We sell welding gear from a catalogue to small fabrication shops, and they keep asking for a six-axis arc welding robot arm that comes complete with MIG torch and wire feeder. These shops have no robot technician, so worn torch parts must change with hand tools, and a changed torch neck has to put the wire back where it was. Plan on 400 a year. It has to reach 1,632 mm from the base axis to the wrist centre and carry 10 kg at the tool flange. It should also swing over the top to a second table, 1.2 m behind, without turning the base.

The base needs at least 300 degrees of travel and the torch 450 about its own axis. The three big axes should do 170 deg/s, the next two 350 and the last one 500. The wire should come back within ±0.2 mm. The last half metre of arm behind the torch must pass a 190 mm gap between fixtures, and the torch cable mustn't catch on clamps. Keep the whole thing under 155 kg. The shop may be at 40 °C, with spatter about. People will lean on it: allow 300 N at the flange, the feeder or any cover.

It bolts to our cell's floor plate, four M16 on a 265 mm square. Our existing cabinet supplies 200 V servo power through a size 16B connector. Welding is 300 A at 60 % duty with 1.2 mm wire; the lead is 50 mm², and the gas and air hoses are 6 mm. If the power goes, the arm stays where it is. If the controller loses track, the base and shoulder must not be able to run past their range and tear the cables.

**Design reasoning**

**What the welding job sets**

1. *Load cases.* 10 kg at 3 g is 10 × 9.81 × 3 = 294 N, so the 300 N hand load covers it. Gravity is worst with the arm level at full reach. I estimate about 530 N m at the shoulder (J2) and 209 N m at the elbow (J3), still to be tested.

2. *Link lengths.* The shoulder sits 150 mm ahead of the base axis. The lower arm is 600 mm, and the wrist centre lies 860 mm forward of the elbow and 200 mm above it. Reach is 150 + 600 + √(860² + 200²) = 1,633 mm forward, and 600 + 883 − 150 = 1,333 mm to the rear.

**Going over the top**

3. *Serial elbow, no linkage.* A rod and crank from the shoulder would take the elbow motor off the arm. But they lock when they line up, which leaves the elbow under 180°. Working on both tables means bending either side of straight, so the elbow gets its own motor and reducer, and 445° of travel. The lower arm stands to one side so that the forearm, with its side cover turned away, can fold past it.

4. *Cables through the joints.* An outside torch cable is easier to change but would catch on clamps. So J1 has a 44 mm bore, J4 one of 52 mm and J6 one of 40 mm. The 15 mm torch cable runs in a 26 mm acetal tube through J4, which leaves 13 mm all round for the wrist motors' leads. The feeder sits behind the elbow with its outlet on the J4 axis. On the floor, it would have to push wire through three more joints. The harness and the welding lead still loop outside at J2 and J3.

5. *Twist at the base.* 520 mm of harness lies free between two clips. At 170° that is 170 / 0.52 = 327° a metre, against cables rated for 360°. The innermost lines have only about 470 mm and come to 170 / 0.47 = 362°, which is over. They need a longer loop, or J1 a shorter range; the brief's 300° takes only ±150°. A coaxial J1 motor would block this path, so it stands 84 mm to the side and drives through spur gears.

**Torque, axis by axis**

6. *Drives.* Rated output is motor torque × ratio × efficiency, rounded down and capped by the reducer.

| Axis | Working | Rated, N m | Speed, deg/s |
|---|---|---|---|
| J1 | 6 × 107.6 × 0.75 | 480 | 210 |
| J2 | 6 × 120 × 0.8 | 575 | 190 |
| J3 | 2.6 × 107 × 0.8 | 222 | 210 |
| J4 | 1.27 × 60 × 0.65 | 49 | 400 |
| J5 | 0.64 × 67.5 × 0.65 | 28 | 400 |
| J6 | 0.64 × 45 × 0.65 | 18 | 600 |

   J1 carries no gravity load. J2 and J3 use 92 % and 94 % of their rating just to hold the arm level, so acceleration there draws on the peaks of 1,500 and 610 N m. With its centre in the flange face, the payload puts 98 N × 0.1 m = 9.8 N m on J5, plus the wrist's own weight; each further 100 mm adds as much.

7. *Cycloidal reducers on J1 to J3.* They bring their own main bearings. Bare planetary gear sets would need a large output bearing beside each.

8. *Bolting steel to cast aluminium.* Twelve M10 screws at 44 kN hold J2: 12 × 44,000 × 0.15 × 0.038 = 3,000 N m of grip, twice the peak. Their heads alone would press 44,000 / 106 mm² = 415 MPa on the casting. A 4 mm steel ring under them brings the average to 132 MPa.

9. *Lower arm.* It is a hollow A356 casting. At its waist the J2 peak gives about 1,500 N m / 93 cm³ = 16 MPa, before corner radii. Strength doesn't decide this section.

**A wrist that passes 190 mm**

10. *One-sided wrist.* A second cheek with the same bearing would need about 74 mm on the side where the wrist now takes 47. That makes 193 mm in place of 166, and misses the gap. One 60 × 76 × 8 crossed-roller bearing carries the tilting part instead.

11. *Wrist motors in the forearm.* Behind the elbow they would need concentric shafts through J4, where the torch cable runs. They lie under a side cover and drive hypoid gears. J6 goes on through a pair of mitre gears, shimmed to 0.06 mm of play: 0.06 / 33 × 59 mm = 0.1 mm at the wire.

12. *Warm housings.* Over 40 K a 100 mm aluminium seat grows 0.046 mm more than steel, so the J4 spindle's bearings get 0.05 mm of grip. The thin wrist bearings would be overloaded by that. They get 0.02 mm, and their rings are clamped.

**Runaway and live metal**

13. *Stops.* At J1 a steel dog meets a block at 117 mm radius: 1,225 / 0.117 = 10.5 kN at the drive's peak. At J2 a bumper with a steel core takes 1,500 / 0.14 = 10.7 kN. A runaway bends or crushes them, and they are replaced. But the J2 core takes up only 330 J: at full speed and reach the payload alone brings ½ × 10 × 5.25² = 138 J, and drive and gravity add (1,500 + 530) × 0.1 = 203 J during the crush. The J1 dog takes up 500 J in 25 mm: there the payload brings ½ × 10 × 6.35² = 202 J and the drive 1,225 × 0.025 / 0.117 = 262 J, and the arm's own mass brings more than the 36 J left.

14. *Torch.* An 8 mm acetal disc parts the torch from the flange. The screws stand in insulating bushes, and no dowel bridges the disc. The neck's socket is keyed.

**Making 400 a year**

- Pedestal: ductile iron, sand-cast. Turret, arm, elbow, forearm and wrist housings: A356-T6, sand-cast. This volume pays for patterns and cores, not for die-casting dies. They need draft and 2 to 3 mm of stock on machined faces.
- Guards, plates and shelf: laser-cut steel, bent where needed.
- Spur gears: 16MnCr5, hobbed and case-hardened, bores ground.
- Mitre gears: 450 HB steel, milled hard, so no quench distorts them afterwards.
- J4 spindle, J5 hub and flange: 42CrMo4, turned; bearing seats ground.
- Torch neck: copper tube, bent together with its sleeve and brass jacket.
- Bought: motors with brakes and encoders, reducers, hypoid pairs, bearings, seals, feeder, cables, connectors, contact tip and nozzle.

**Assembly and service**

1. Bolt down the pedestal; add the J1 reducer, centre gear, turret and motor.
2. Build the J2 and J3 reducers into the lower arm, bolt it on, and fit the J2 motor.
3. Add the elbow casing and J3 motor, then the J4 spindle, forearm and J4 motor.
4. Build the wrist drives and wrist housing on the bench; fit them, then the idler, tilt housing and J6 unit.
5. Draw in the harness, close the covers, and fill with grease and oil.
6. Mount feeder and torch, line up the zero marks and set the encoders.

The J1 to J3 motors come out with their gears after their plugs and four screws each. The arm is propped before J2 or J3, as the brake leaves with the motor; for J3 the elbow guard also comes off first. The contact tip is a standard M6 part.

**Check against the brief**

- Reach: met, 1,633 mm forward for 1,632 and 1,333 mm rearward for 1,200.
- 10 kg, centred on the flange face: not shown, as 92 % and 94 % of the J2 and J3 ratings rest on estimates; both moments must be worked out from weighed parts, duty and heating tested.
- Speeds: met one axis at a time, with at least 190 deg/s for 170, 400 for 350 and 600 for 500. J6's motor also turns with J5, so their speeds may add up to only 5,000 / 45 × 6 = 667 deg/s. The brief's 350 for J5 and 500 for J6 are speeds of single axes, and each fits within that. With J5 at 350, J6 has 667 − 350 = 317 deg/s left, so the controller must be set to slow any move in which the two would add up to more than 667.
- Travel: met, 340° at the base for 300 and 540° at the torch for 450.
- Gap: met, 166 mm of 190 over the plugs with J4 at zero.
- Mass: met by estimate, 138 kg of 155 with feeder and torch.
- ±0.2 mm, and a changed neck's position: to be tested.
- Torch parts with hand tools: neck nut, tip holder and cable end have spanner flats; the change itself is to be tested.
- 300 N on flange, feeder and covers: to be tested.
- 40 °C and spatter: J4 bearing fits keep 0.004 mm of grip at 60 °C, tolerances still to be worked in; motor heating and spatter on conduit and seals to be tested.
- Welding: feeder and tip take 1.2 mm wire; panel socket and torch cable are rated for 350 A; heating of lead, feeder and neck to be tested.
- Snagging: about 200 mm of cable runs open beside the wrist, in ribbed conduit; to be tested.
- Power loss: all six motors have brakes; holding at full reach to be tested.
- Runaway: missed at full speed. The J2 bumper needs a longer crush zone, and the J1 stop needs a crush zone added. Both stops are sized only for the drive's peak; the crash itself is to be tested.
- Floor plate, connector size, lead and hoses: met, with four M16 on 265 mm, 16B, 50 mm² and 6 mm. The motors take 200 V; their currents, brake supply and pin layout must be cleared with the buyer.

Weak spots still open: J3 has no hard stop, as 445° leaves no room for a fixed one, so the controller must limit it together with J2, and a trailing stop or safety-rated limit must be added. The torch cable bends to three diameters at full J5 tilt and takes the twist of J4 and J6, so it is a wearing part; its maker must confirm that bend and 460° over 1 m. The mitre flanks are neither ground nor lapped, so their wear is to be tested.

Safe lifting is missed. The lifting eyes don't keep the robot upright: lifted folded, with the slings against the arm, its 138 kg could roll over onto whoever guides it. A lifting frame bolted to the turret must carry the slings above the folded robot's centre of gravity. That centre has to be measured, the frame and its screws sized for the load, and the whole proved by a test lift. The model below lacks this frame, and the robot isn't released until it has one.

design.py (build123d, millimetres) builds the pieces and their assembly, and ends with product, the parts list, where each made piece names the folder of its shop programs. Part 1 of 5:

FILE: design.py
"""Six-axis arc welding robot with a hollow wrist, long forearm (1,632 mm reach), MIG torch and wire feeder.

In a link's own frame x points forward, y to the lower arm's side and z up, with the lower arm upright and the forearm level.
The round pieces of one joint share that joint's frame: their z is the distance along its axis.
"""
import math
from functools import cache
from typing import NamedTuple

from build123d import *


# ---------------------------------------------------------------- axes
SHOULDER_X, SHOULDER_Z = 150, 450
ARM_LENGTH, ELBOW_OFFSET, FOREARM_LENGTH, FLANGE_X = 600, 200, 860, 100
HEADING = -90
POSE = {"J1": 0, "J2": -20, "J3": 8, "J4": 6, "J5": 78, "J6": -15}
RANGE = {"J1": (-170, 170), "J2": (-90, 160), "J3": (-265, 180), "J4": (-190, 190), "J5": (-140, 140), "J6": (-270, 270)}

# ---------------------------------------------------------------- house sizes
STOCK = 3  # on the machined faces of castings
DRAFT = 2
LEAD_IN = 0.5
FIT = 0.03  # off a pilot that slips into its seat
CLOSE_FIT = FIT / 2  # off the head of a diamond pin between two made pieces
WIDE_PLAY = 0.1  # on a seat over 100, which is milled for a bought pilot, and off a pilot that is milled too
SHIM = 0.5  # as drawn; each shim is picked at assembly, 0.3 to 0.7 in steps of 0.02
GRIP = 0.02  # interference of a press fit
WARM_GRIP = 0.05  # of a large bearing in aluminium: it drops into the heated housing and is still tight at 60 C
NIP = 0.15  # a clamped bearing ring stands so far proud of its housing, twice the tolerance of its width
MARK = 1.5  # width of a zero mark
PITCH = {3: 0.5, 4: 0.7, 5: 0.8, 6: 1, 8: 1.25, 10: 1.5, 12: 1.75, 16: 2}
CLEARANCE = {3: 3.4, 4: 4.5, 5: 5.5, 6: 6.6, 8: 9, 10: 11, 12: 13.5, 16: 18}
HEAD = {3: 5.5, 4: 7, 5: 8.5, 6: 10, 8: 13, 10: 16, 12: 18, 16: 24}  # ISO 4762
HEX_KEY = {3: 2.5, 4: 3, 5: 4, 6: 5, 8: 6, 10: 8, 12: 10, 16: 14}
COUNTERBORE = {3: 6, 4: 7.6, 5: 9.5, 6: 11, 8: 14.5, 10: 17.5, 12: 20, 16: 30}
KEY = {8: (2, 1.2, 1), 9: (3, 1.8, 1.4), 14: (5, 3, 2.3), 16: (5, 3, 2.3), 19: (6, 3.5, 2.8), 22: (6, 3.5, 2.8), 26: (5, 3, 2.3)}  # DIN 6885 keys: width, depth in shaft, in hub
ON_BASE = (Align.CENTER, Align.CENTER, Align.MIN)


def along_x(y=0, z=0):
    return Plane((0, y, z), x_dir=(0, 1, 0), z_dir=(1, 0, 0))


def along_y(x=0, z=0):
    return Plane((x, 0, z), x_dir=(1, 0, 0), z_dir=(0, 1, 0))


AX, AY, AZ = along_x(), along_y(), Plane.XY
CENTRE = [(0, 0)]
UP, DOWN, FRONT, OUTSIDE = (0, 0, 1), (0, 0, -1), (1, 0, 0), (0, 1, 0)


def side(*points):
    """Points (x, z) of a side view, in the frame AY."""
    return [(x, -z) for x, z in points]


def polar(radius, angle):
    return radius * math.cos(math.radians(angle)), radius * math.sin(math.radians(angle))


def circle(pcd, count, start=0.0, without=()):
    return [polar(pcd / 2, start + 360 * k / count) for k in range(count) if k not in without]


def corners(width, height, x=0, y=0):
    return [(x + i * width / 2, y + j * height / 2) for i, j in ((1, 1), (-1, 1), (-1, -1), (1, -1))]


# ---------------------------------------------------------------- machined features
class Cut(NamedTuple):
    """A feature cut along the z of its frame, from top to bottom.
    kind: face, pocket, seat, drill, sink, ream, tap, slot (from one point to the other) or groove (from cored out to d)."""
    name: str
    kind: str
    frame: Plane
    points: list
    d: float | tuple  # a face or pocket may be (width, height, corner radius)
    top: float
    bottom: float
    cored: float = 0  # the hole that is there before it
    pitch: float = 0
    through: bool = False

    @property
    def way(self):
        return 1 if self.top > self.bottom else -1

    @property
    def lead(self):
        return self.pitch or PITCH[self.d]

    @property
    def tap_drill(self):
        return round(self.d - self.lead + 0.01, 1)

    @property
    def drilled_to(self):
        return self.bottom - self.way * 3 * self.lead


def rods(frame, points, d, z0, z1, mode=Mode.ADD):
    with Locations(frame.offset((z0 + z1) / 2)), Locations(*points):
        Cylinder(d / 2, abs(z1 - z0), mode=mode)


def cones(frame, points, d0, z0, d1, z1, mode=Mode.ADD):
    (z0, d0), (z1, d1) = sorted([(z0, d0), (z1, d1)])
    with Locations(frame.offset(z0)), Locations(*points):
        Cone(d0 / 2, d1 / 2, z1 - z0, align=ON_BASE, mode=mode)


def block(xs, ys, zs, mode=Mode.ADD):
    with Locations((sum(xs) / 2, sum(ys) / 2, sum(zs) / 2)):
        Box(xs[1] - xs[0], ys[1] - ys[0], zs[1] - zs[0], mode=mode)


def machine(cuts):
    """Cuts the features into the part that is being built."""
    for cut in cuts:
        if isinstance(cut.d, tuple):
            prism(outline(corners(*cut.d[:2], *cut.points[0]), *cut.d[2:]), cut.frame, cut.bottom, cut.top, mode=Mode.SUBTRACT)
            continue
        if cut.kind in ("slot", "groove"):
            prism(obround(*cut.points, cut.d) if cut.kind == "slot" else annulus(cut.cored, cut.d), cut.frame, cut.bottom, cut.top, mode=Mode.SUBTRACT)
            continue
        rods(cut.frame, cut.points, cut.d, cut.top, cut.bottom, Mode.SUBTRACT)
        if cut.kind == "seat":
            cones(cut.frame, cut.points, cut.d + 2 * LEAD_IN, cut.top, cut.d - 2 * LEAD_IN, cut.top - 2 * cut.way * LEAD_IN, Mode.SUBTRACT)
        if cut.kind == "tap" and not cut.through:
            rods(cut.frame, cut.points, cut.tap_drill, cut.bottom, cut.drilled_to, Mode.SUBTRACT)


def zero_mark(frame, angle, inner, outer, top, bottom):
    """One of the two notches that line up at a joint's zero. They tell the motor's turn; its encoder tells the rest."""
    return Cut("zero mark", "slot", frame, [polar(inner, angle), polar(outer, angle)], MARK, top, bottom)


def spanner_flats(flats, d, cutter, top, bottom):
    half = math.sqrt(d ** 2 - flats ** 2) / 2 + 1
    return [Cut("spanner flat", "slot", AZ, [(s * (flats + cutter) / 2, y) for y in (-half, half)], cutter, top, bottom) for s in (1, -1)]


def thread(male, d, pitch, start, end):
    return {"male": male, "d": d, "pitch": pitch, "from": tuple(start), "to": tuple(end)}


def threads(cuts):
    return [thread(False, c.d, c.lead, c.frame.from_local_coords((*p, c.top)), c.frame.from_local_coords((*p, c.bottom)))
            for c in cuts if c.kind == "tap" for p in c.points]


def stand(frame, points, z, way=1):
    """Places on a face of a frame, with z up (1) or down (-1) its axis."""
    return [frame.location * Pos(*p, z) * Rot(0 if way > 0 else 180, 0, 0) for p in points]


def mouths(cut):
    return stand(cut.frame, cut.points, cut.top, cut.way)


class Bolts(NamedTuple):
    """Socket screws whose heads bear at seat and whose threads begin at joint; dowel: (diameter, length, point)."""
    size: int
    length: int
    points: list
    seat: float
    joint: float
    dowel: tuple = ()

    @property
    def way(self):
        return 1 if self.seat > self.joint else -1

    def pin_hole(self, frame, way):
        if not self.dowel:
            return []
        d, length, point = self.dowel
        return [Cut("dowel hole", "ream", frame, [point], d, self.joint, self.joint + way * (length / 2 + 1))]

    def clear(self, frame=AZ, sunk=0.0):
        heads = [Cut(f"M{self.size} head seats", "sink", frame, self.points, COUNTERBORE[self.size], self.seat + self.way * sunk, self.seat)] if sunk else []
        return [*heads, Cut(f"M{self.size} clearance holes", "drill", frame, self.points, CLEARANCE[self.size], self.seat, self.joint, through=True),
                *self.pin_hole(frame, self.way)]

    def tapped(self, frame=AZ, through=0.0):
        bottom = self.joint - self.way * through if through else self.seat - self.way * (self.length + 2 * PITCH[self.size])
        return [Cut(f"M{self.size} threads", "tap", frame, self.points, self.size, self.joint, bottom, through=bool(through)), *self.pin_hole(frame, -self.way)]

    def places(self, frame=AZ):
        return stand(frame, self.points, self.seat, self.way)

    def pin_place(self, frame=AZ):
        return stand(frame, [self.dowel[2]], self.joint - self.dowel[1] / 2)

    def clocking(self, about=(0, 0)):
        """Its dowel, paired with the pilot or the round dowel about which it clocks the piece."""
        d, length, point = self.dowel
        return Pins(d, length, [about, point], self.joint - length / 2)


class Pins(NamedTuple):
    """A pair of dowels that reach from start up their frame's axis."""
    d: int
    length: int
    points: list
    start: float

    def holes(self, top, bottom, frame=AZ, through=False):
        return Cut("dowel holes", "ream", frame, self.points, self.d, top, bottom, through=through)

    @property
    def first(self):
        return self._replace(points=self.points[:1])


class Pilot(NamedTuple):
    """A centring seat with an O-ring in a step at its mouth, squeezed by a quarter; cord 0: without one."""
    d: float
    face: float
    floor: float
    cord: float = 2

    @property
    def step(self):
        return self.face + math.copysign(0.75 * self.cord, self.floor - self.face)

    def cuts(self, name, frame=AZ, cored=0):
        step = [Cut(f"{name} O-ring step", "pocket", frame, CENTRE, self.d + 2.7 * self.cord, self.face, self.step, cored)] if self.cord else []
        return [*step, Cut(f"{name} seat", "seat", frame, CENTRE, self.d + (WIDE_PLAY if self.d > 100 else 0), self.step, self.floor, cored)]

    def ring_place(self, frame=AZ):
        return stand(frame, CENTRE, (self.face + self.step) / 2)


class Groove(NamedTuple):
    """An O-ring's groove in a joint face, which squeezes it by a quarter; way is 1 where the face looks up the axis."""
    d: float
    face: float
    way: int = 1
    cord: float = 2

    @property
    def floor(self):
        return self.face - self.way * 0.75 * self.cord

    def cut(self, frame):
        return Cut("O-ring groove", "groove", frame, CENTRE, self.d + 2.7 * self.cord, self.face, self.floor, self.d)

    def ring_place(self, frame):
        return stand(frame, CENTRE, (self.face + self.floor) / 2)


# ---------------------------------------------------------------- turned shapes
def steps(z, *sizes):
    """A contour of (radius, z) from z on: each size is (diameter, end), or (diameter, end, diameter at the end) for a cone."""
    points = []
    for d, end, *taper in sizes:
        points += [(d / 2, z), ((taper[0] if taper else d) / 2, end)]
        z = end
    return [p for k, p in enumerate(points) if not k or p != points[k - 1]]


def chamfered(contour, out, size):
    """The contour with its proud square corners broken; out is 1 outside and -1 in a bore."""
    ends = [(contour[0][0] - out * 9, contour[0][1]), *contour, (contour[-1][0] - out * 9, contour[-1][1])]
    points = []
    for (r0, z0), (r, z), (r1, z1) in zip(ends, ends[1:], ends[2:]):
        if z0 == z and r1 == r and out * (r - r0) > size:
            points += [(r - out * size, z), (r, z + size)]
        elif z1 == z and r0 == r and out * (r - r1) > size:
            points += [(r, z - size), (r - out * size, z)]
        else:
            points.append((r, z))
    return points


class Round(NamedTuple):
    """A turned shape about z. grooves: (root diameter, from, to) outside; screws: (male, diameter, pitch, from, to)."""
    outside: list
    inside: list = ()
    edge: float = LEAD_IN
    grooves: list = ()
    screws: list = ()
    drilled: bool = False

    @property
    def skin(self):
        return chamfered(self.outside, 1, self.edge)

    @property
    def bore(self):
        return chamfered(self.inside, -1, self.edge) if self.inside and not self.drilled else list(self.inside)

    @property
    def threads(self):
        return [thread(male, d, pitch, (0, 0, a), (0, 0, b)) for male, d, pitch, a, b in self.screws]


def spin(points, frame=AZ, mode=Mode.ADD, rounds=()):
    """Revolves a half section of (radius, z) about the frame's axis; rounds: (corner, radius)."""
    with BuildSketch() as half:
        with BuildLine():
            Polyline(*points, close=True)
        make_face()
        for k, radius in rounds:
            fillet(half.vertices().sort_by_distance((*points[k], 0))[0], radius)
    revolve((frame.location * Rot(90, 0, 0) * half.sketch).faces(), Axis(frame.origin, frame.z_dir), mode=mode)


def turn(shape):
    skin = shape.skin
    spin(skin + (shape.bore[::-1] or [(0, skin[-1][1]), (0, skin[0][1])]))
    for d, a, b in shape.grooves:
        rim = max(r for r, z in skin) + 1
        spin([(d / 2, a), (rim, a), (rim, b), (d / 2, b)], mode=Mode.SUBTRACT)


def prism(sketch, frame, z0, z1, taper=0.0, mode=Mode.ADD):
    """Extrudes a sketch along the frame's axis from z0 to z1."""
    face = frame.offset(z0).location * sketch.face()
    way = frame.z_dir * math.copysign(1, z1 - z0)
    extrude(face if face.normal_at().dot(way) > 0 else -face, abs(z1 - z0), taper=taper, mode=mode)


def drafted(sketch, frame, z0, z1, mode=Mode.ADD):
    """A prism that tapers both ways from its parting, the frame's plane."""
    with BuildPart(mode=Mode.PRIVATE) as halves:
        for z in (z0, z1):
            prism(sketch, frame, 0, z, DRAFT / 2)
    add(halves.part, mode=mode)


def outline(points, radius=0.0):
    with BuildSketch() as flat:
        with BuildLine():
            Polyline(*points, close=True)
        make_face()
        if radius:
            fillet(flat.vertices(), radius)
    return flat.sketch


def obround(a, b, width):
    with BuildSketch() as flat:
        SlotCenterPoint(((a[0] + b[0]) / 2, (a[1] + b[1]) / 2), b, width)
    return flat.sketch


def annulus(bore, d):
    with BuildSketch() as flat:
        Circle(d / 2)
        Circle(bore / 2, mode=Mode.SUBTRACT)
    return flat.sketch


def octagon(flats, diagonal=None, radius=0.0):
    a = flats / 2
    b = (diagonal or flats) / math.sqrt(2) - a
    return outline([(a, -b), (a, b), (b, a), (-b, a), (-a, b), (-a, -b), (-b, -a), (b, -a)], radius)


def keyway(bore, z0, z1):
    width, _, depth = KEY[bore]
    block((0, bore / 2 + depth), (-width / 2, width / 2), (z0, z1), Mode.SUBTRACT)


def key_body(shaft, z0, z1, mode=Mode.ADD):
    """A round-ended key on the +x side of a shaft, or its seat."""
    width, depth, _ = KEY[shaft]
    with BuildSketch() as slot:
        SlotOverall(z1 - z0, width, rotation=90)
    prism(slot.sketch, along_x(0, (z0 + z1) / 2), shaft / 2 - depth, shaft / 2 - depth + width, mode=mode)


# ---------------------------------------------------------------- gear teeth
PRESSURE_ANGLE = math.radians(20)


class Teeth(NamedTuple):
    module: float
    count: float
    start: float = 0
    end: float = 0
    backlash: float = 0.08

    @property
    def pitch_d(self):
        return self.module * self.count

    @property
    def tip_d(self):
        return self.pitch_d + 2 * self.module

    @property
    def root_d(self):
        return self.pitch_d - 2.5 * self.module

    @property
    def base_d(self):
        return self.pitch_d * math.cos(PRESSURE_ANGLE)

    def half(self, radius):
        """Half a tooth's angle at that radius."""
        roll = math.acos(min(self.base_d / 2 / radius, 1))
        return math.degrees((math.pi * self.module / 2 - self.backlash) / self.pitch_d + math.tan(PRESSURE_ANGLE) - PRESSURE_ANGLE - math.tan(roll) + roll)

    def flank(self):
        """Foot, middle and top of a gap's flank as (radius, angle from the gap's middle)."""
        foot, top = max(self.base_d, self.root_d + 0.6 * self.module) / 2, self.tip_d / 2 + 0.1 * self.module
        return [(r, 180 / self.count - self.half(r)) for r in (foot, (foot + top) / 2, top)]


def cut_teeth(teeth):
    flank, root = teeth.flank(), teeth.root_d / 2
    root_angle = 180 / teeth.count - teeth.half(root)
    with BuildSketch() as gap:
        with BuildLine():
            for s in (1, -1):
                ThreePointArc(*(polar(r, s * a) for r, a in flank))
            Polyline(polar(*flank[0]), polar(root, root_angle), polar(root, -root_angle), polar(flank[0][0], -flank[0][1]))
            Polyline(polar(*flank[2]), (teeth.tip_d / 2 + teeth.module, 0), polar(flank[2][0], -flank[2][1]))
        make_face()
    gaps = [Pos(0, 0, teeth.start) * Rot(0, 0, (k + 0.5) * 360 / teeth.count) * gap.face() for k in range(teeth.count)]
    extrude(gaps, teeth.end - teeth.start, dir=(0, 0, 1), mode=Mode.SUBTRACT)


# ---------------------------------------------------------------- lofted bodies
def rib(x, y0, y1, z0, z1, mid, *radii):
    """A section across x, widest at height mid and drafted from there; radii at (y1, z1), (y0, z1), (y0, z0), (y1, z0)."""
    up, down = (math.tan(math.radians(DRAFT)) * h for h in (z1 - mid, mid - z0))
    points = [Vector(x, y, z) for y, z in ((y1, mid), (y1 - up, z1), (y0 + up, z1), (y0, mid), (y0 + down, z0), (y1 - down, z0))]
    edges, last = [], points[0]
    for k, r in enumerate((radii[0], radii[1], 0, radii[2], radii[3], 0), 1):
        corner = points[k % 6]
        a, b = (corner + (points[n % 6] - corner).normalized() * r for n in (k - 1, k + 1))
        edges.append(Edge.make_line(last, a))
        if r:
            edges.append(Edge.make_bezier(a, a + (corner - a) * 0.55, b + (corner - b) * 0.55, b))
        last = b
    return Wire(edges)


def lofted(rows, at=AZ, count=20):
    """A smooth solid through rows of rib sizes, resampled evenly on curves that never overshoot them."""
    spans = [math.hypot(b[0] - a[0], max(abs(v - u) for u, v in zip(a[1:5], b[1:5]))) for a, b in zip(rows, rows[1:])]
    rates = [[(v - u) / h for u, v in zip(a, b)] for a, b, h in zip(rows, rows[1:], spans)]
    slopes = [rates[0], *([2 * p * q / (p + q) if p * q > 0 else 0 for p, q in zip(a, b)] for a, b in zip(rates, rates[1:])), rates[-1]]
    ribs = []
    for i in range(count):
        s, k = i * sum(spans) / (count - 1), 0
        while k < len(spans) - 1 and s > spans[k]:
            s, k = s - spans[k], k + 1
        t, h = s / spans[k], spans[k]
        ribs.append(at.location * rib(*((1 + 2 * t) * (1 - t) ** 2 * a + t * (1 - t) ** 2 * h * p + t * t * (3 - 2 * t) * b + t * t * (t - 1) * h * q
                                        for a, b, p, q in zip(rows[k], rows[k + 1], slopes[k], slopes[k + 1]))))
    return Solid.make_loft(ribs)


# ---------------------------------------------------------------- sheet metal
class Panel(NamedTuple):
    """A flat of sheet. points: its corners, or its diameter; holes: (x, y, diameter) or (x, y, width, height); flaps: (a, b, up, panel), bent square to the left of a-b."""
    points: list | float
    holes: list = ()
    flaps: list = ()


def flap(a, b, up, length, holes=(), flaps=()):
    width = math.dist(a, b)
    return a, b, up, Panel([(0, 0), (width, 0), (width, length), (0, length)], holes, flaps)


def fold(panel, t, at=Location()):
    """Adds the panel and its flaps; the inside radius is one thickness."""
    with BuildSketch() as flat:
        if isinstance(panel.points, list):
            add(outline(panel.points))
        else:
            Circle(panel.points / 2)
        for x, y, *size in panel.holes:
            with Locations((x, y)):
                if len(size) == 1:
                    Circle(size[0] / 2, mode=Mode.SUBTRACT)
                else:
                    Rectangle(*size, mode=Mode.SUBTRACT)
    prism(flat.sketch, Plane(at), 0, t)
    for a, b, up, child in panel.flaps:
        edge = at * Pos(*a) * Rot(0, 0, math.degrees(math.atan2(b[1] - a[1], b[0] - a[0])))
        pivot, width = 2 * t if up > 0 else -t, math.dist(a, b)
        end = edge * Rot(90, 0, 0) * outline(corners(width, t, width / 2, t / 2)).face()
        revolve(end, Axis((edge * Pos(0, 0, pivot)).position, Plane(edge).x_dir * up), 90)
        fold(child, t, edge * Pos(0, abs(pivot), pivot) * Rot(90 * up, 0, 0))


def flat_ring(bore, d, bolts=None):
    holes = [(*p, CLEARANCE[bolts.size]) for p in (*bolts.points, *bolts.dowel[2:])] if bolts else []
    return Panel(d, [*holes, (0, 0, bore)])


def make_sheet(panel, t):
    with BuildPart() as piece:
        fold(panel, t)
    return piece.part


# ---------------------------------------------------------------- standard parts
@cache
def make_screw(size, length):
    with BuildPart() as screw:
        turn(Round(steps(-length, (size, 0), (HEAD[size], size)), edge=size / 10))
        with BuildSketch(Plane.XY.offset(size)):
            RegularPolygon(HEX_KEY[size] / 2, 6, major_radius=False)
        extrude(amount=-0.55 * size, mode=Mode.SUBTRACT)
    return screw.part


@cache
def make_dowel(d, length):
    with BuildPart() as dowel:
        turn(Round(steps(0, (d, length)), edge=d / 10))
    return dowel.part


@cache
def make_diamond_pin(d, length, play):
    """A dowel whose head, the upper half, is relieved to two lands a fifth of its diameter wide, on +y and -y."""
    edge, slope = d / 10, math.tan(math.radians(30))
    tip = math.sqrt((d - play) ** 2 / 4 - edge ** 2) + edge / slope
    with BuildPart() as pin:
        turn(Round(steps(0, (d + GRIP, length / 2), (d - play, length)), edge=d / 10))
        for s in (1, -1):
            prism(outline([(0, tip), (s * tip * slope, 0), (0, -tip), (s * d, -tip), (s * d, tip)]), AZ, length / 2, length, mode=Mode.SUBTRACT)
    return pin.part


@cache
def make_washer(bore, d, thickness):
    with BuildPart() as washer:
        Cylinder(d / 2, thickness, align=ON_BASE)
        Hole(bore / 2)
    return washer.part


@cache
def make_key(shaft, z0, z1):
    with BuildPart() as key:
        key_body(shaft, z0, z1)
    return key.part


@cache
def make_o_ring(bore, cord):
    with BuildPart() as ring:
        Torus((bore + cord) / 2, cord / 2)
    return ring.part


class Ring(NamedTuple):
    """A bearing, a shaft seal or a lock nut."""
    bore: float
    d: float
    width: float

    @property
    def seat(self):
        return self.d - GRIP / 2  # M6

    @property
    def journal(self):
        return self.bore + GRIP / 2  # k5 to m5


@cache
def make_race(bearing, outer):
    """One ring of a bearing; the rolling elements are one ridge on the inner ring"""
    bore, d, width = bearing
    track = (0.56 * bore + 0.44 * d) / 2 + (0.15 if outer else -0.15)
    ridge, seat, edge = min((d - bore) / 8, width / 4), d / 2 if outer else bore / 2, -0.3 if outer else 0.3
    with BuildPart() as race:
        spin([(track, 0), (seat + edge, 0), (seat, 0.3), (seat, width - 0.3), (seat + edge, width), (track, width),
              (track, width / 2 + ridge), (track + ridge, width / 2), (track, width / 2 - ridge)])
    return race.part


NUT_FACE = {12: 17, 17: 24, 60: 70}


@cache
def make_lock_nut(nut):
    """DIN 981, with four slots for a hook spanner; its tapered upper face bears on the inner ring alone."""
    with BuildPart() as ring:
        turn(Round(steps(0, (nut.d, 0.7 * nut.width), (nut.d, nut.width, NUT_FACE[nut.bore])), steps(0, (nut.bore, nut.width))))
        with PolarLocations(nut.d / 2, 4):
            Box(4, 2 + nut.d // 14, nut.width, align=ON_BASE, mode=Mode.SUBTRACT)
    return ring.part


@cache
def make_shaft_seal(seal):
    """DIN 3760 A: the air side lies on z = 0."""
    k = min(seal.width / 5, 1)
    r, rim, w = seal.bore / 2 / k, seal.d / 2 / k, seal.width / k
    section = [(r + 0.8, 0), (rim, 0), (rim, w - 0.5), (rim - 0.4, w), (rim - 1.3, w), (rim - 1.3, 1.5), (r + 1.6, 1.5), (r + 1.6, w - 1), (r + 0.8, w - 1), (r, w - 2), (r, w - 2.6), (r + 0.8, 1.5)]
    with BuildPart() as lip:
        spin([(k * x, k * z) for x, z in section])
    return lip.part


PLUG_THREAD, PLUG_LENGTH, GLASS_THREAD = 8, 8, 16


def port(name, frame, points, top, bottom, d=PLUG_THREAD):
    return Cut(name, "tap", frame, points, d, top, bottom, pitch=1 if d == PLUG_THREAD else 1.5, through=True)


@cache
def make_port_plug():
    with BuildPart() as plug:  # DIN 908 M8x1
        turn(Round(steps(-PLUG_LENGTH, (PLUG_THREAD, 0), (12, 3))))
        with BuildSketch(Plane.XY.offset(3)):
            RegularPolygon(2, 6, major_radius=False)
        extrude(amount=-4, mode=Mode.SUBTRACT)
    return plug.part


@cache
def make_sight_glass():
    with BuildPart() as glass:
        turn(Round(steps(-PLUG_LENGTH, (GLASS_THREAD, 0), (20, 3))))
        with BuildSketch(Plane.XY.offset(3)):
            RegularPolygon(6, 6, major_radius=False)
        extrude(amount=-2.5, mode=Mode.SUBTRACT)
    return glass.part


CIRCLIP = {25: (23.9, 29.9, 1.2)}  # DIN 471: groove, outside, thickness


@cache
def make_circlip(shaft):
    with BuildPart() as clip:  # without its lugs
        add(make_washer(*CIRCLIP[shaft]))
        block((0, shaft), (-shaft / 10, shaft / 10), (0, CIRCLIP[shaft][2]), Mode.SUBTRACT)
    return clip.part


CLIP_BAND = 2.5


class Clip(NamedTuple):
    """A lined P-clip on z = 0, its screw at the origin, the cables along x."""
    d: float
    width: float
    screw: int

    @property
    def reach(self):
        return self.d / 2 + 11

    @property
    def height(self):
        return self.d / 2 + CLIP_BAND + 0.5


HARNESS_CLIP, WELDING_CLIP, BUNDLE_CLIP, LEAD_CLIP = Clip(32, 15, 6), Clip(14, 15, 6), Clip(40, 15, 6), Clip(12, 12, 5)


@cache
def make_clip(size):
    with BuildPart() as clip:
        loop = along_x(size.reach, size.height)
        rods(loop, CENTRE, size.d + 2 * CLIP_BAND, -size.width / 2, size.width / 2)
        block((-size.width / 2, size.width / 2), (-8, size.reach), (0, CLIP_BAND))
        rods(loop, CENTRE, size.d, -size.width, size.width, Mode.SUBTRACT)
        Hole(CLEARANCE[size.screw] / 2)
    return clip.part


# ---------------------------------------------------------------- servo motors: flange on z = 0, shaft up, sockets toward +x
class Motor(NamedTuple):
    rating: str
    size: float
    pilot: float
    spigot: float  # the pilot's length
    pcd: float
    screw: int
    flange: float
    shaft: int
    reach: float
    length: float
    cap: float
    end_thread: int = 0

    @property
    def large(self):
        return self.size > 80

    @property
    def shoulder(self):
        return self.spigot + 1.5

    @property
    def back(self):
        return self.cap - self.length

    @property
    def tower(self):
        return round(0.82 * self.size)

    @property
    def stack(self):
        return round(0.62 * self.back), -self.flange - 8

    @property
    def brake(self):
        return self.back + 6, round(0.76 * self.back)

    @property
    def sockets(self):
        """Thread and place of each socket; the small motors take the brake's cores through the power socket."""
        spots = {"power": (20 if self.large else 12, self.size / 2, self.back + 18 if self.large else self.back / 2),
                 "encoder": (12, self.tower / 2, -self.length + 0.4 * self.cap)}
        if self.large:
            spots["brake"] = (12, self.size / 2, -self.flange - 14)
        return {name: (d, Plane((x, 0, z), x_dir=(0, 0, 1), z_dir=(1, 0, 0))) for name, (d, x, z) in spots.items()}

    @property
    def end_hole(self):
        return [Cut("shaft end", "tap", AZ, CENTRE, self.end_thread, self.reach, self.reach - 18)] if self.end_thread else []

    def bolts(self, length):
        return Bolts(self.screw, length, circle(self.pcd, 4, 45), -self.flange, 0)


MAIN_MOTOR = Motor("AC servo motor 200 V 1.8 kW, 6 N m, 4000 rpm, with shaft seal, 90 V brake and absolute encoder", 116, 95, 5, 130, 8, 12, 22, 40, 203, 32, 8)
ELBOW_MOTOR = Motor("AC servo motor 200 V 0.75 kW, 2.6 N m, 4000 rpm, with shaft seal, 90 V brake and absolute encoder", 92, 80, 5, 100, 6, 10, 16, 30, 138, 30, 5)
ROLL_MOTOR = Motor("AC servo motor 200 V 0.4 kW, 1.27 N m, 5000 rpm, with shaft seal, 90 V brake and absolute encoder", 60, 50, 4, 70, 5, 7, 14, 28, 118, 22)
WRIST_MOTOR = Motor("AC servo motor 200 V 0.3 kW, 0.64 N m, 5000 rpm, with shaft seal, 90 V brake and absolute encoder", 54, 40, 2.5, 63, 4, 7, 9, 20, 105, 22, 4)
SOCKET = 7


@cache
def make_motor_case(m):
    with BuildPart() as case:
        prism(outline(corners(m.size, m.size), m.size / 10), AZ, -m.flange, 0)
        prism(octagon(m.size, m.pcd - HEAD[m.screw] - 2, 2), AZ, m.back, -m.flange)
        spin(Round(steps(-1, (m.pilot - FIT, m.spigot))).skin + [(0, m.spigot), (0, -1)])
        rods(AZ, CENTRE, round(0.84 * m.size), m.back + 5, -m.flange, Mode.SUBTRACT)
        rods(AZ, CENTRE, m.shaft + 3.1, m.back, m.spigot, Mode.SUBTRACT)
        machine(m.bolts(0).clear())
        for name, (d, at) in m.sockets.items():
            if name != "encoder":
                rods(at, CENTRE, d, -1, SOCKET)
    return case.part


@cache
def make_motor_stator(m):
    (a, b), d = m.stack, round(0.84 * m.size)
    with BuildPart() as stator:
        turn(Round(steps(a - 6, (d - 6, a), (d, b), (d - 6, b + 6)), steps(a - 6, (m.size / 2 + 5, a), (m.size / 2 + 1, b), (m.size / 2 + 5, b + 6))))
    return stator.part


@cache
def make_motor_rotor(m):
    journal, disc = m.shaft + 3, m.brake[1] + 0.2
    with BuildPart() as rotor:
        turn(Round(steps(m.back - 8, (m.size / 2, m.back - 6), (journal, disc), (0.7 * m.size, disc + 3), (journal, m.stack[0]),
                         (m.size / 2, m.stack[1]), (journal, m.shoulder), (m.shaft, m.reach))))
        key_body(m.shaft, m.reach - 1 - m.shaft - 2, m.reach - 1)
        machine(m.end_hole)
    return rotor.part


@cache
def make_motor_brake(m):
    with BuildPart() as brake:
        turn(Round(steps(m.brake[0], (round(0.84 * m.size), m.brake[1])), steps(m.brake[0], (m.shaft + 8, m.brake[1]))))
    return brake.part


@cache
def make_encoder_cap(m):
    rim = m.back - m.cap / 5
    with BuildPart() as cap:
        prism(octagon(m.size, m.pcd - HEAD[m.screw] - 2, 2), AZ, rim, m.back)
        prism(octagon(m.tower, m.tower + 2, 4), AZ, -m.length, rim)
        fillet(cap.edges().group_by(Axis.Z)[0], 2.5)
        rods(AZ, CENTRE, m.tower - 6, -m.length + 3, m.back, Mode.SUBTRACT)
        d, at = m.sockets["encoder"]
        rods(at, CENTRE, d, -1, SOCKET)
        if m.large:
            rods(AZ, circle(0.97 * m.size, 4, 24), 6, rim - 3, rim)
    return cap.part


@cache
def make_encoder_board(m):
    with BuildPart() as board:
        rods(AZ, CENTRE, m.tower - 6, m.back - 12.6, m.back - 11)
        block((m.size / 8, m.size / 4), (-4, 4), (m.back - 11, m.back - 9))
    return board.part


MOTOR_PLUG = {20: (26, 16, 32, 30), 12: (15, 9, 13, 18)}  # by thread: nut across and high, height and length of the tail


@cache
def make_motor_plug(d):
    nut, high, axis, tail = MOTOR_PLUG[d]
    with BuildPart() as plug:  # without its contacts and coding key
        turn(Round(steps(1, (nut, high), (d + 1, axis + d / 2 + 1)), edge=1))
        fillet(plug.edges().group_by(Axis.Z)[-1], 1)
        rods(along_x(0, axis), CENTRE, d - 5, 0, tail)
        rods(along_x(0, axis), CENTRE, d - 2, tail - d / 2, tail - 1)
        rods(AZ, CENTRE, d, 0, SOCKET, Mode.SUBTRACT)
    return plug.part


# ---------------------------------------------------------------- pedestal
FOOT, FOOT_CORNER, FOOT_HEIGHT, ANCHOR_PITCH = 306, 15, 16, 265
PEDESTAL_TOP, PEDESTAL_WALL, PEDESTAL_ROOF = 200, 11, 178
PEDESTAL_D = (314, 242)  # at the floor and at the top
PEDESTAL_FRONT, PEDESTAL_SIDE, PEDESTAL_REAR = 147, 147, -130
BOX_WIDTH, BOX_TOP = 200, 184
PANEL = Plane((PEDESTAL_REAR, 0, 102), x_dir=(0, -1, 0), z_dir=(-1, 0, 0))
PLATE, PLATE_T, WINDOW = (174, 148), 4, (144, 122)
ANCHORS = Bolts(16, 40, corners(ANCHOR_PITCH, ANCHOR_PITCH), FOOT_HEIGHT - 2, 0)
PLATE_SCREWS = Bolts(6, 14, corners(160, 134), PLATE_T, 0)
J1_CARRIER_PILOT = Pilot(164, PEDESTAL_TOP, PEDESTAL_TOP - 4)
J1_CARRIER_SCREWS = Bolts(12, 60, circle(122, 6, 30), 239, J1_CARRIER_PILOT.floor, (8, 20, (61, 0)))
STOP_RADIUS, STOP_SIZE, STOP_FLOOR = 117, (22, 14, 46), PEDESTAL_TOP - 30  # the block stands in a pocket, whose wall takes the blow
STOP_ENDS = [(s * (STOP_SIZE[0] - STOP_SIZE[1]) / 2, 0) for s in (1, -1)]
STOP_FRAME = Plane((STOP_RADIUS, 0, STOP_FLOOR))
STOP_SCREW = Bolts(6, 55, CENTRE, STOP_SIZE[2], 0)
SOLE_RELIEF = (150, 3)  # width and height, between the four feet
EARTH_BOSS_AT, EARTH_BOSS_FACE = (-112, 44), -BOX_WIDTH / 2 - 4
FRAME_EARTH = Cut("earth thread", "tap", AY, side(EARTH_BOSS_AT), 6, EARTH_BOSS_FACE, EARTH_BOSS_FACE + 10)
HANGER_T, HANGER_Z = 3, 96  # holds the cables below the pipe, so that they twist between two clips
HANGER_SCREWS = Bolts(6, 16, [(70, 14), (70, -14)], PEDESTAL_ROOF - HANGER_T, PEDESTAL_ROOF)
HANGER_CLIP = Bolts(6, 14, [(BUNDLE_CLIP.reach, HANGER_Z)], BUNDLE_CLIP.height - CLIP_BAND, BUNDLE_CLIP.height)
HANGER_X, HANGER_Y, HANGER_DROP = (BUNDLE_CLIP.height + 2 * HANGER_T, 80), (-24, 44), PEDESTAL_ROOF - 2 * HANGER_T - HANGER_Z
HANGER = Panel([(HANGER_X[0], HANGER_Y[0]), (HANGER_X[1], HANGER_Y[0]), (HANGER_X[1], HANGER_Y[1]), (HANGER_X[0], HANGER_Y[1])], [(*p, CLEARANCE[6]) for p in HANGER_SCREWS.points],
               [flap((HANGER_X[0], HANGER_Y[0]), (HANGER_X[0], HANGER_Y[1]), -1, HANGER_DROP + 10, [(BUNDLE_CLIP.reach - HANGER_Y[0], HANGER_DROP, CLEARANCE[6])])])
PEDESTAL_HOLE = 90
# J1's grease goes in at the turret, down through the reducer, and out through the pedestal's roof above the connector plate.
J1_DRAIN_AXIS, J1_DRAIN_WAY = Plane((-74, 0, 0)), Pilot(6, J1_CARRIER_PILOT.floor, 188, 1.5)
J1_DRAIN = port("J1 grease outlet", along_x(0, J1_DRAIN_WAY.floor), CENTRE, -119, -107)
FOOT_HOLES = Cut("locating holes", "drill", AZ, corners(ANCHOR_PITCH - 56, ANCHOR_PITCH + 16), 8, FOOT_HEIGHT, -STOCK, through=True)
PEDESTAL_CUTS = [
    Cut("sole", "face", AZ, CENTRE, (FOOT + 4, FOOT + 4), -STOCK, 0),
    *(Cut("sole relief", "face", AZ, CENTRE, (FOOT + 4, SOLE_RELIEF[0])[::s], 0, SOLE_RELIEF[1]) for s in (1, -1)),
    Cut("top", "face", AZ, CENTRE, 270, PEDESTAL_TOP + STOCK, PEDESTAL_TOP),
    Cut("reducer seat", "seat", AZ, CENTRE, J1_CARRIER_PILOT.d + WIDE_PLAY, PEDESTAL_TOP, J1_CARRIER_PILOT.floor, PEDESTAL_HOLE),
    Cut("connector face", "face", PANEL, [(0, 6)], (BOX_WIDTH + 10, 168), STOCK + 1, 0),
    Cut("stop pocket", "slot", STOP_FRAME, STOP_ENDS, STOP_SIZE[1], PEDESTAL_TOP - STOP_FLOOR, 0), zero_mark(AZ, 90, 106, 115, PEDESTAL_TOP, PEDESTAL_TOP - 1),
    Cut("hanger threads", "tap", AZ, HANGER_SCREWS.points, 6, J1_CARRIER_PILOT.floor, PEDESTAL_ROOF, through=True), FRAME_EARTH,
    J1_DRAIN_WAY.cuts("grease way", J1_DRAIN_AXIS)[0], Cut("grease way", "drill", J1_DRAIN_AXIS, CENTRE, J1_DRAIN_WAY.d, J1_DRAIN_WAY.step, J1_DRAIN_WAY.floor),
    Cut("plug recess", "sink", J1_DRAIN.frame, CENTRE, 16, PEDESTAL_REAR, J1_DRAIN.top), Cut("outlet way", "drill", J1_DRAIN.frame, CENTRE, 7, J1_DRAIN.top, J1_DRAIN_AXIS.origin.X + 3), J1_DRAIN,
    FOOT_HOLES, *ANCHORS.clear(sunk=2), *J1_CARRIER_SCREWS.tapped(through=J1_CARRIER_PILOT.floor - PEDESTAL_ROOF), *STOP_SCREW.tapped(STOP_FRAME), *PLATE_SCREWS.tapped(PANEL)]


def pedestal_body(inset, top, box_top, rear):
    """The cone with its flats and the connector box behind it."""
    slope = (PEDESTAL_D[0] - PEDESTAL_D[1]) / 2 / PEDESTAL_TOP
    radius = PEDESTAL_D[0] / 2 - inset
    with BuildPart() as box:
        half = BOX_WIDTH / 2 - inset
        prism(outline([(half, -STOCK), (half - 8, box_top), (8 - half, box_top), (-half, -STOCK)]), AX, rear, 0)
        fillet(box.edges().filter_by(Axis.X).group_by(Axis.Z)[-1], 8)
    with BuildPart() as body:
        spin([(0, -STOCK), (radius, -STOCK), (radius - slope * top, top), (0, top)], rounds=[(2, 9)])
        front, flank = PEDESTAL_FRONT - inset, PEDESTAL_SIDE - inset
        prism(outline([(front, flank), (-200, flank), (-200, -flank), (front, -flank)]), AZ, -STOCK, top + 1, 3 * DRAFT, Mode.INTERSECT)
        split(bisect_by=Plane.YZ.offset(rear))
        add(box.part)
    return body.part


@cache
def pedestal_skin():
    with BuildPart() as skin:
        prism(octagon(FOOT, (FOOT - FOOT_CORNER) * math.sqrt(2), 8), AZ, -STOCK, FOOT_HEIGHT, DRAFT)
        fillet(skin.edges().group_by(Axis.Z)[-1], 2)
        add(pedestal_body(0, PEDESTAL_TOP + STOCK, BOX_TOP, PEDESTAL_REAR - STOCK))
        fillet(skin.faces().filter_by(Axis.Z).sort_by(Axis.Z)[1].inner_wires()[0].edges(), 4)
        cones(AZ, [(STOP_RADIUS - 6, 0)], 44, PEDESTAL_TOP + STOCK, 49, 100)
        prism(outline(corners(22, 20, EARTH_BOSS_AT[0], EARTH_BOSS_FACE + 9.5), 4), AZ, FOOT_HEIGHT - 1, EARTH_BOSS_AT[1] + 10, DRAFT / 2)
    return skin.part


@cache
def pedestal_room():
    with BuildPart() as room:
        add(pedestal_body(PEDESTAL_WALL, PEDESTAL_ROOF, BOX_TOP - 18, PEDESTAL_REAR + 18))
        rods(AZ, CENTRE, PEDESTAL_HOLE, PEDESTAL_ROOF - 1, PEDESTAL_TOP + STOCK)
        prism(outline(corners(*WINDOW), 8), PANEL, -25, STOCK)
        cones(AZ, [(STOP_RADIUS + 1, 0)], 46, PEDESTAL_ROOF + 1, 20, STOP_FLOOR - 24, Mode.SUBTRACT)
    return room.part


def make_pedestal():
    with BuildPart() as pedestal:
        add(pedestal_skin())
        add(pedestal_room(), mode=Mode.SUBTRACT)
        machine(PEDESTAL_CUTS)
    return pedestal.part


def make_anchor_screw():
    with BuildPart() as anchor:  # what lies in the floor is left off
        add(make_screw(ANCHORS.size, ANCHORS.length))
        split(bisect_by=AZ.offset(-ANCHORS.seat))
    return anchor.part


def make_stop_block():
    with BuildPart() as stop:
        prism(obround(*STOP_ENDS, STOP_SIZE[1] - WIDE_PLAY), AZ, 0, STOP_SIZE[2])
        machine(STOP_SCREW.clear())
    return stop.part


# The connector plate and what it carries
MAIN_SOCKET, BATTERY_AT = (-48, 0), (30, -24)
MAIN_SOCKET_SCREWS = Bolts(4, 8, corners(32, 103, *MAIN_SOCKET), PLATE_T + 4, PLATE_T)  # housing size 16B
BATTERY_SCREWS = Bolts(4, 8, [(BATTERY_AT[0] + s * 35, BATTERY_AT[1] + s * 28) for s in (1, -1)], PLATE_T + 4, PLATE_T)
LID_SCREWS = Bolts(4, 12, [(BATTERY_AT[0] + s * 24, BATTERY_AT[1]) for s in (1, -1)], PLATE_T + 8, PLATE_T + 4)
CELL_D, CELL_LENGTH, CELLS = 26.2, 50, corners(28, 28, *BATTERY_AT)  # IEC R14
BULKHEADS = {"Welding socket": (24, (-3, 38)), "Feeder socket": (12, (28, 38)), "Signal socket": (12, (54, 38)), "Gas fitting": (10, (-17.5, -10)), "Air fitting": (10, (-17.5, -36))}
EARTH_PALM, EARTH_LUG, EARTH_BARREL = 1.7, 18, 5.5  # ring terminal 6 mm2, M6
EARTH_SCREW = Bolts(6, 14, [(30, 19)], -EARTH_PALM, 0)
CONNECTOR_PLATE = Panel(corners(*PLATE), [(*MAIN_SOCKET, 36, 84), (*BATTERY_AT, 61, 61), *((*p, CLEARANCE[6]) for p in PLATE_SCREWS.points + EARTH_SCREW.points)])
CONNECTOR_PLATE_CUTS = [*MAIN_SOCKET_SCREWS.tapped(through=PLATE_T), *BATTERY_SCREWS.tapped(through=PLATE_T),
                        *(Cut(name, "tap", AZ, [at], d, PLATE_T, 0, pitch=1, through=True) for name, (d, at) in BULKHEADS.items())]


def make_connector_plate():
    with BuildPart() as plate:
        fold(CONNECTOR_PLATE, PLATE_T)
        machine(CONNECTOR_PLATE_CUTS)
    return plate.part


def make_main_socket():
    x, y = MAIN_SOCKET
    with BuildPart() as socket:
        prism(outline(corners(43, 113, x, y), 4), AZ, PLATE_T, MAIN_SOCKET_SCREWS.seat)
        prism(outline(corners(38, 88, x, y), 4), AZ, PLATE_T, PLATE_T + 29)
        prism(outline(corners(34, 80, x, y), 2), AZ, -10, PLATE_T)
        prism(outline(corners(33, 80, x, y), 2), AZ, PLATE_T + 16, PLATE_T + 29, mode=Mode.SUBTRACT)
        rods(AZ, [(x + 7 * (i - 1.5), y + 6 * (j - 5.5)) for i in range(4) for j in range(12)], 2, PLATE_T + 15, PLATE_T + 24)
        for s in (1, -1):  # latches
            prism(outline([(s * 40, 16), (s * 46.5, 16), (s * 46.5, 44), (s * 42, 44), (s * 42, 26), (s * 40, 26)]), along_x(y), x - 21, x + 21)
        machine(MAIN_SOCKET_SCREWS.clear())
    return socket.part


@cache
def make_bulkhead(d):
    """A panel socket or a hose fitting, screwed into the plate."""
    with BuildPart() as socket:
        turn(Round(steps(-12, (d, 0), (d + 1, 18)), steps(-12, (d / 3, 8), (d - 3, 18))))
        with BuildSketch():
            RegularPolygon(d / 2 + 1.5, 6, major_radius=False, rotation=30)
            Circle(d / 2, mode=Mode.SUBTRACT)
        extrude(amount=5)
    return socket.part


@cache
def make_nut(d, flats, height):
    with BuildPart() as nut:
        with BuildSketch():
            RegularPolygon(flats / 2, 6, major_radius=False)
        extrude(amount=height)
        Hole(d / 2)
    return nut.part


def make_earth_lug():
    with BuildPart() as lug:
        add(make_washer(6.4, 10, EARTH_PALM))
        block((4, EARTH_LUG - 7), (-2.5, 2.5), (0, EARTH_PALM))
        rods(along_x(0, EARTH_BARREL / 2 + 0.1), CENTRE, EARTH_BARREL, EARTH_LUG - 9, EARTH_LUG)
    return lug.part


def make_battery_box():
    with BuildPart() as box:
        prism(outline(corners(80, 66, *BATTERY_AT), 4), AZ, PLATE_T, BATTERY_SCREWS.seat)
        prism(outline(corners(60, 60, *BATTERY_AT), 6), AZ, BATTERY_SCREWS.seat - CELL_LENGTH - 3, PLATE_T)
        rods(AZ, CELLS, CELL_D + 0.4, BATTERY_SCREWS.seat - CELL_LENGTH, BATTERY_SCREWS.seat, Mode.SUBTRACT)
        machine(BATTERY_SCREWS.clear() + LID_SCREWS.tapped())
    return box.part


def make_battery_lid():
    with BuildPart() as lid:
        prism(outline(corners(61, 62, *BATTERY_AT), 8), AZ, LID_SCREWS.joint, LID_SCREWS.seat)
        chamfer(lid.edges().group_by(Axis.Z)[-1], 1)
        machine(LID_SCREWS.clear())
    return lid.part


def make_cell():
    with BuildPart() as cell:
        turn(Round(steps(0, (CELL_D, CELL_LENGTH - 1.5), (7.5, CELL_LENGTH))))
    return cell.part

# ---------------------------------------------------------------- J1: hollow cycloidal reducer, centre gear and pinion
J1_RING_D, J1_RING_BOTTOM, TURRET_BOTTOM, DECK_TOP, J1_MOTOR_SEAT = 210, 204, 254, 298, 310
J1_RATIO = 32.54
J1_CASE_PILOT = Pilot(176, TURRET_BOTTOM, TURRET_BOTTOM + 5)
J1_CASE_SCREWS = Bolts(8, 40, circle(194, 18, without=(1, 2, 9, 12, 13, 14, 15)), 280, TURRET_BOTTOM, (8, 20, polar(97, 30)))
CENTRE_TEETH, J1_PINION_TEETH = Teeth(1.5, 86, 270, 284), Teeth(1.5, 26, 25, MAIN_MOTOR.reach + 0.5)
J1_MOTOR_Y = -(CENTRE_TEETH.pitch_d + J1_PINION_TEETH.pitch_d) / 2
J1_MOTOR = Plane((0, J1_MOTOR_Y, J1_MOTOR_SEAT), x_dir=(-1, 0, 0), z_dir=(0, 0, -1))
J1_MOTOR_PILOT = Pilot(MAIN_MOTOR.pilot, 0, MAIN_MOTOR.spigot + 1)
MAIN_MOTOR_SCREWS = MAIN_MOTOR.bolts(25)
CENTRE_BEARING, CENTRE_BEARING_Z = Ring(60, 78, 10), 287
PIPE_SEAL, PIPE_SEAL_Z, PIPE_BORE = Ring(48, 62, 8), 299, 44
SUN_PILOT, SUN_BORE = 56, 50
CENTRE_SCREWS = Bolts(5, 16, circle(78, 6), CENTRE_TEETH.end - 5.5, CENTRE_TEETH.start, (4, 12, polar(39, 30)))
PIPE_SCREWS = Bolts(4, 12, circle(68, 4, 45), J1_CARRIER_PILOT.floor - 5, J1_CARRIER_PILOT.floor)
PIPE_GROOVE = (SUN_PILOT - 3, 200, 202.65)
CENTRE_GEAR = Round(steps(CENTRE_TEETH.start, (CENTRE_TEETH.tip_d, CENTRE_TEETH.end), (65, CENTRE_BEARING_Z), (CENTRE_BEARING.journal, CENTRE_BEARING_Z + CENTRE_BEARING.width)),
                    steps(CENTRE_TEETH.start, (SUN_PILOT, CENTRE_TEETH.start + 5), (SUN_BORE, CENTRE_BEARING_Z + CENTRE_BEARING.width)))
CENTRE_GEAR_CUTS = CENTRE_SCREWS.clear(sunk=5.5)
J1_PINION = Round(steps(MAIN_MOTOR.shoulder, (34, J1_PINION_TEETH.start), (J1_PINION_TEETH.tip_d, J1_PINION_TEETH.end)), steps(MAIN_MOTOR.shoulder, (MAIN_MOTOR.shaft, J1_PINION_TEETH.end)))
CABLE_PIPE = Round(steps(PIPE_SCREWS.seat, (78, PIPE_SCREWS.joint), (SUN_PILOT - FIT, 206), (PIPE_SEAL.bore, J1_MOTOR_SEAT + 4)),
                   steps(PIPE_SCREWS.seat, (PIPE_BORE, J1_MOTOR_SEAT + 4)), edge=0.7, grooves=[PIPE_GROOVE])


def raceways(d, start, end, rows):
    """A reducer's running contour, with a ridge for each of its main bearings"""
    return [(d / 2, start), *(p for z in rows for p in ((d / 2, z - 4), (d / 2 + 4, z), (d / 2, z + 4))), (d / 2, end)]


J1_ROWS, SUN_ROWS = (212, 244), (228, 244)


def make_j1_case():
    top = J1_CASE_PILOT.floor - 1
    with BuildPart() as case:
        turn(Round(steps(J1_RING_BOTTOM, (J1_RING_D, TURRET_BOTTOM), (J1_CASE_PILOT.d - FIT, top)), raceways(J1_CARRIER_PILOT.d + 0.3, J1_RING_BOTTOM, top, J1_ROWS), edge=1))
        machine([*J1_CASE_SCREWS.tapped(), zero_mark(AZ, 90, J1_RING_D / 2, J1_RING_D / 2 + 1, J1_RING_BOTTOM, J1_RING_BOTTOM + 12)])
    return case.part


BONDED_SEAL = (12.7, 18, 1.5)  # M12, under each head in the grease room
J1_CARRIER_HOLES = J1_CARRIER_SCREWS._replace(seat=J1_CARRIER_SCREWS.seat - BONDED_SEAL[2])
J1_CARRIER_CUTS = [*J1_CARRIER_HOLES.clear(sunk=14.5), *PIPE_SCREWS.tapped(),
                   Cut("grease way", "drill", J1_DRAIN_AXIS, CENTRE, J1_DRAIN_WAY.d, J1_DRAIN_WAY.face, TURRET_BOTTOM)]  # one bore for the way through discs and cranks


def make_j1_carrier():
    bottom, top = J1_CARRIER_PILOT.floor, TURRET_BOTTOM - 2
    with BuildPart() as carrier:
        turn(Round(raceways(J1_CARRIER_PILOT.d - FIT, bottom, top, J1_ROWS), raceways(SUN_PILOT, bottom, top, SUN_ROWS)))
        machine(J1_CARRIER_CUTS)
    return carrier.part


def make_j1_sun():
    top = CENTRE_TEETH.start + 4
    with BuildPart() as sun:
        turn(Round(raceways(SUN_PILOT - 0.3, 220, 256, SUN_ROWS) + steps(256, (92, CENTRE_TEETH.start), (SUN_PILOT - FIT, top)), steps(220, (SUN_BORE, top))))
        machine(CENTRE_SCREWS.tapped())
    return sun.part


def make_centre_gear():
    with BuildPart() as gear:
        turn(CENTRE_GEAR)
        machine(CENTRE_GEAR_CUTS)
        cut_teeth(CENTRE_TEETH)
    return gear.part


def make_j1_pinion():
    with BuildPart() as pinion:
        turn(J1_PINION)
        keyway(MAIN_MOTOR.shaft, MAIN_MOTOR.shoulder, J1_PINION_TEETH.end)
        cut_teeth(J1_PINION_TEETH)
    return pinion.part


def make_cable_pipe():
    with BuildPart() as pipe:
        turn(CABLE_PIPE)
        machine(PIPE_SCREWS.clear())
    return pipe.part


# The dog meets the block 2 degrees past the range. It holds the drive's peak; a runaway bends its nose at about 20 kN, which takes up 500 J, and it is then replaced.
DOG_D, DOG_NOSE, DOG_END, DOG_BOSS, DOG_AT = 30, 18, 310, 50, [(-STOP_RADIUS, 0)]
DOG_SIDE = AX.offset(-STOP_RADIUS)
DOG_SCREW = Bolts(8, 20, [(0, 280)], -24, -14)
STOP_DOG = Round(steps(J1_RING_BOTTOM, (DOG_NOSE, TURRET_BOTTOM - 4), (DOG_NOSE, TURRET_BOTTOM + 0.5, DOG_NOSE + 4), (DOG_D - FIT, DOG_END), (DOG_D + 6, DOG_END + 4)))
DOG_CUTS = DOG_SCREW._replace(joint=-DOG_D / 2).tapped(AX)


def make_stop_dog():
    with BuildPart() as dog:
        turn(STOP_DOG)
        machine(DOG_CUTS)
    return dog.part


# ---------------------------------------------------------------- J2 and J3: the carrier is bolted to the motor's wall, the case to the lower arm
class Reducer(NamedTuple):
    rating: str
    grams: int
    ratio: int
    motor: Motor
    motor_seat: Pilot
    carrier_seat: Pilot
    case_seat: Pilot
    rim: float
    carrier_screws: Bolts
    case_screws: Bolts
    sun: Teeth
    draw_screw: int
    mark: int

    @property
    def end(self):
        return self.case_seat.floor - 6

    @property
    def rows(self):
        return self.carrier_seat.face + 9, self.web - 8

    @property
    def web(self):
        return self.end - 4

    @property
    def nose(self):
        return self.sun.end + 3

    @property
    def throat(self):
        return self.motor.shaft + 16

    @property
    def carrier_groove(self):
        return Groove(10 * (self.carrier_seat.d // 10 - 1), self.carrier_seat.floor)

    @property
    def clamp_ring(self):
        """The steel ring under the heads of the carrier screws, and its thickness."""
        return flat_ring(self.throat + 10, self.motor.pilot - 1, self.carrier_screws._replace(dowel=())), self.motor_seat.floor - self.carrier_screws.seat

    def wall_cuts(self, frame):
        return [*self.motor_seat.cuts("motor", frame), *self.carrier_seat.cuts("reducer", frame), self.carrier_groove.cut(frame),
                Cut("input gear hole", "pocket", frame, CENTRE, self.throat, self.motor_seat.floor, self.carrier_seat.floor + 0.5),
                *self.carrier_screws._replace(seat=self.motor_seat.floor).clear(frame)]


J2_REDUCER = Reducer("cycloidal reducer with main bearings and oil seal, size 60N, 121 to 1, 600 N m", 9400, 120, MAIN_MOTOR,
                     Pilot(MAIN_MOTOR.pilot, 25, 45), Pilot(130, 62, 58, 0), Pilot(160, 88, 130), 196,
                     Bolts(10, 35, circle(76, 12), 41, 58, (8, 16, polar(52, 15))), Bolts(8, 35, circle(180, 16, 11.25), 72, 88, (8, 20, (90, 0))),
                     Teeth(1.5, 14, 79, 93), 70, 180)
J3_REDUCER = Reducer("cycloidal reducer with main bearings and oil seal, size 25N, 108 to 1, 245 N m", 4300, 107, ELBOW_MOTOR,
                     Pilot(ELBOW_MOTOR.pilot, 23, 40), Pilot(96, 55, 51, 0), Pilot(118, 80, 110), 146,
                     Bolts(8, 30, circle(62, 12, without=(0, 6)), 37, 51, (6, 16, (31, 0))), Bolts(6, 30, circle(133, 12, 15), 66, 80, (6, 16, (66.5, 0))),
                     Teeth(1.25, 13, 64, 75), 60, -30)
J2_AXIS, J3_AXIS = along_y(SHOULDER_X, SHOULDER_Z), along_y(0, ARM_LENGTH)
J2_MOTOR = Plane((SHOULDER_X, J2_REDUCER.motor_seat.face, SHOULDER_Z), x_dir=(0, 0, -1), z_dir=(0, 1, 0))
J3_MOTOR = Plane((0, J3_REDUCER.motor_seat.face, 0), x_dir=(0, 0, -1), z_dir=(0, 1, 0))
J3_MOTOR_SCREWS = ELBOW_MOTOR.bolts(20)


def make_reducer_case(r):
    start, body = r.carrier_seat.face + 1, r.case_seat.d - FIT
    with BuildPart() as case:
        turn(Round(steps(start, (body, r.case_screws.seat), (r.rim, r.case_seat.face), (body, r.end)),
                   raceways(r.carrier_seat.d + 0.3, start, r.web, r.rows) + steps(r.web, (r.sun.root_d, r.end))))
        rods(AZ, circle(r.carrier_seat.d / 2, 6), r.carrier_seat.d / 5, r.web, r.end, Mode.SUBTRACT)  # grease ways
        machine([*r.case_screws.clear(), zero_mark(AZ, r.mark, r.rim / 2, r.rim / 2 + 1, r.case_screws.seat, r.case_screws.seat + 10)])
    return case.part


def make_reducer_carrier(r):
    start, gears = r.carrier_seat.floor, r.motor_seat.face + r.sun.start
    with BuildPart() as carrier:
        turn(Round(raceways(r.carrier_seat.d - FIT, start, r.web - 1, r.rows), steps(start, (r.throat, gears), (r.sun.tip_d + 0.6, r.web - 1))))
        machine(r.carrier_screws.tapped())
    return carrier.part
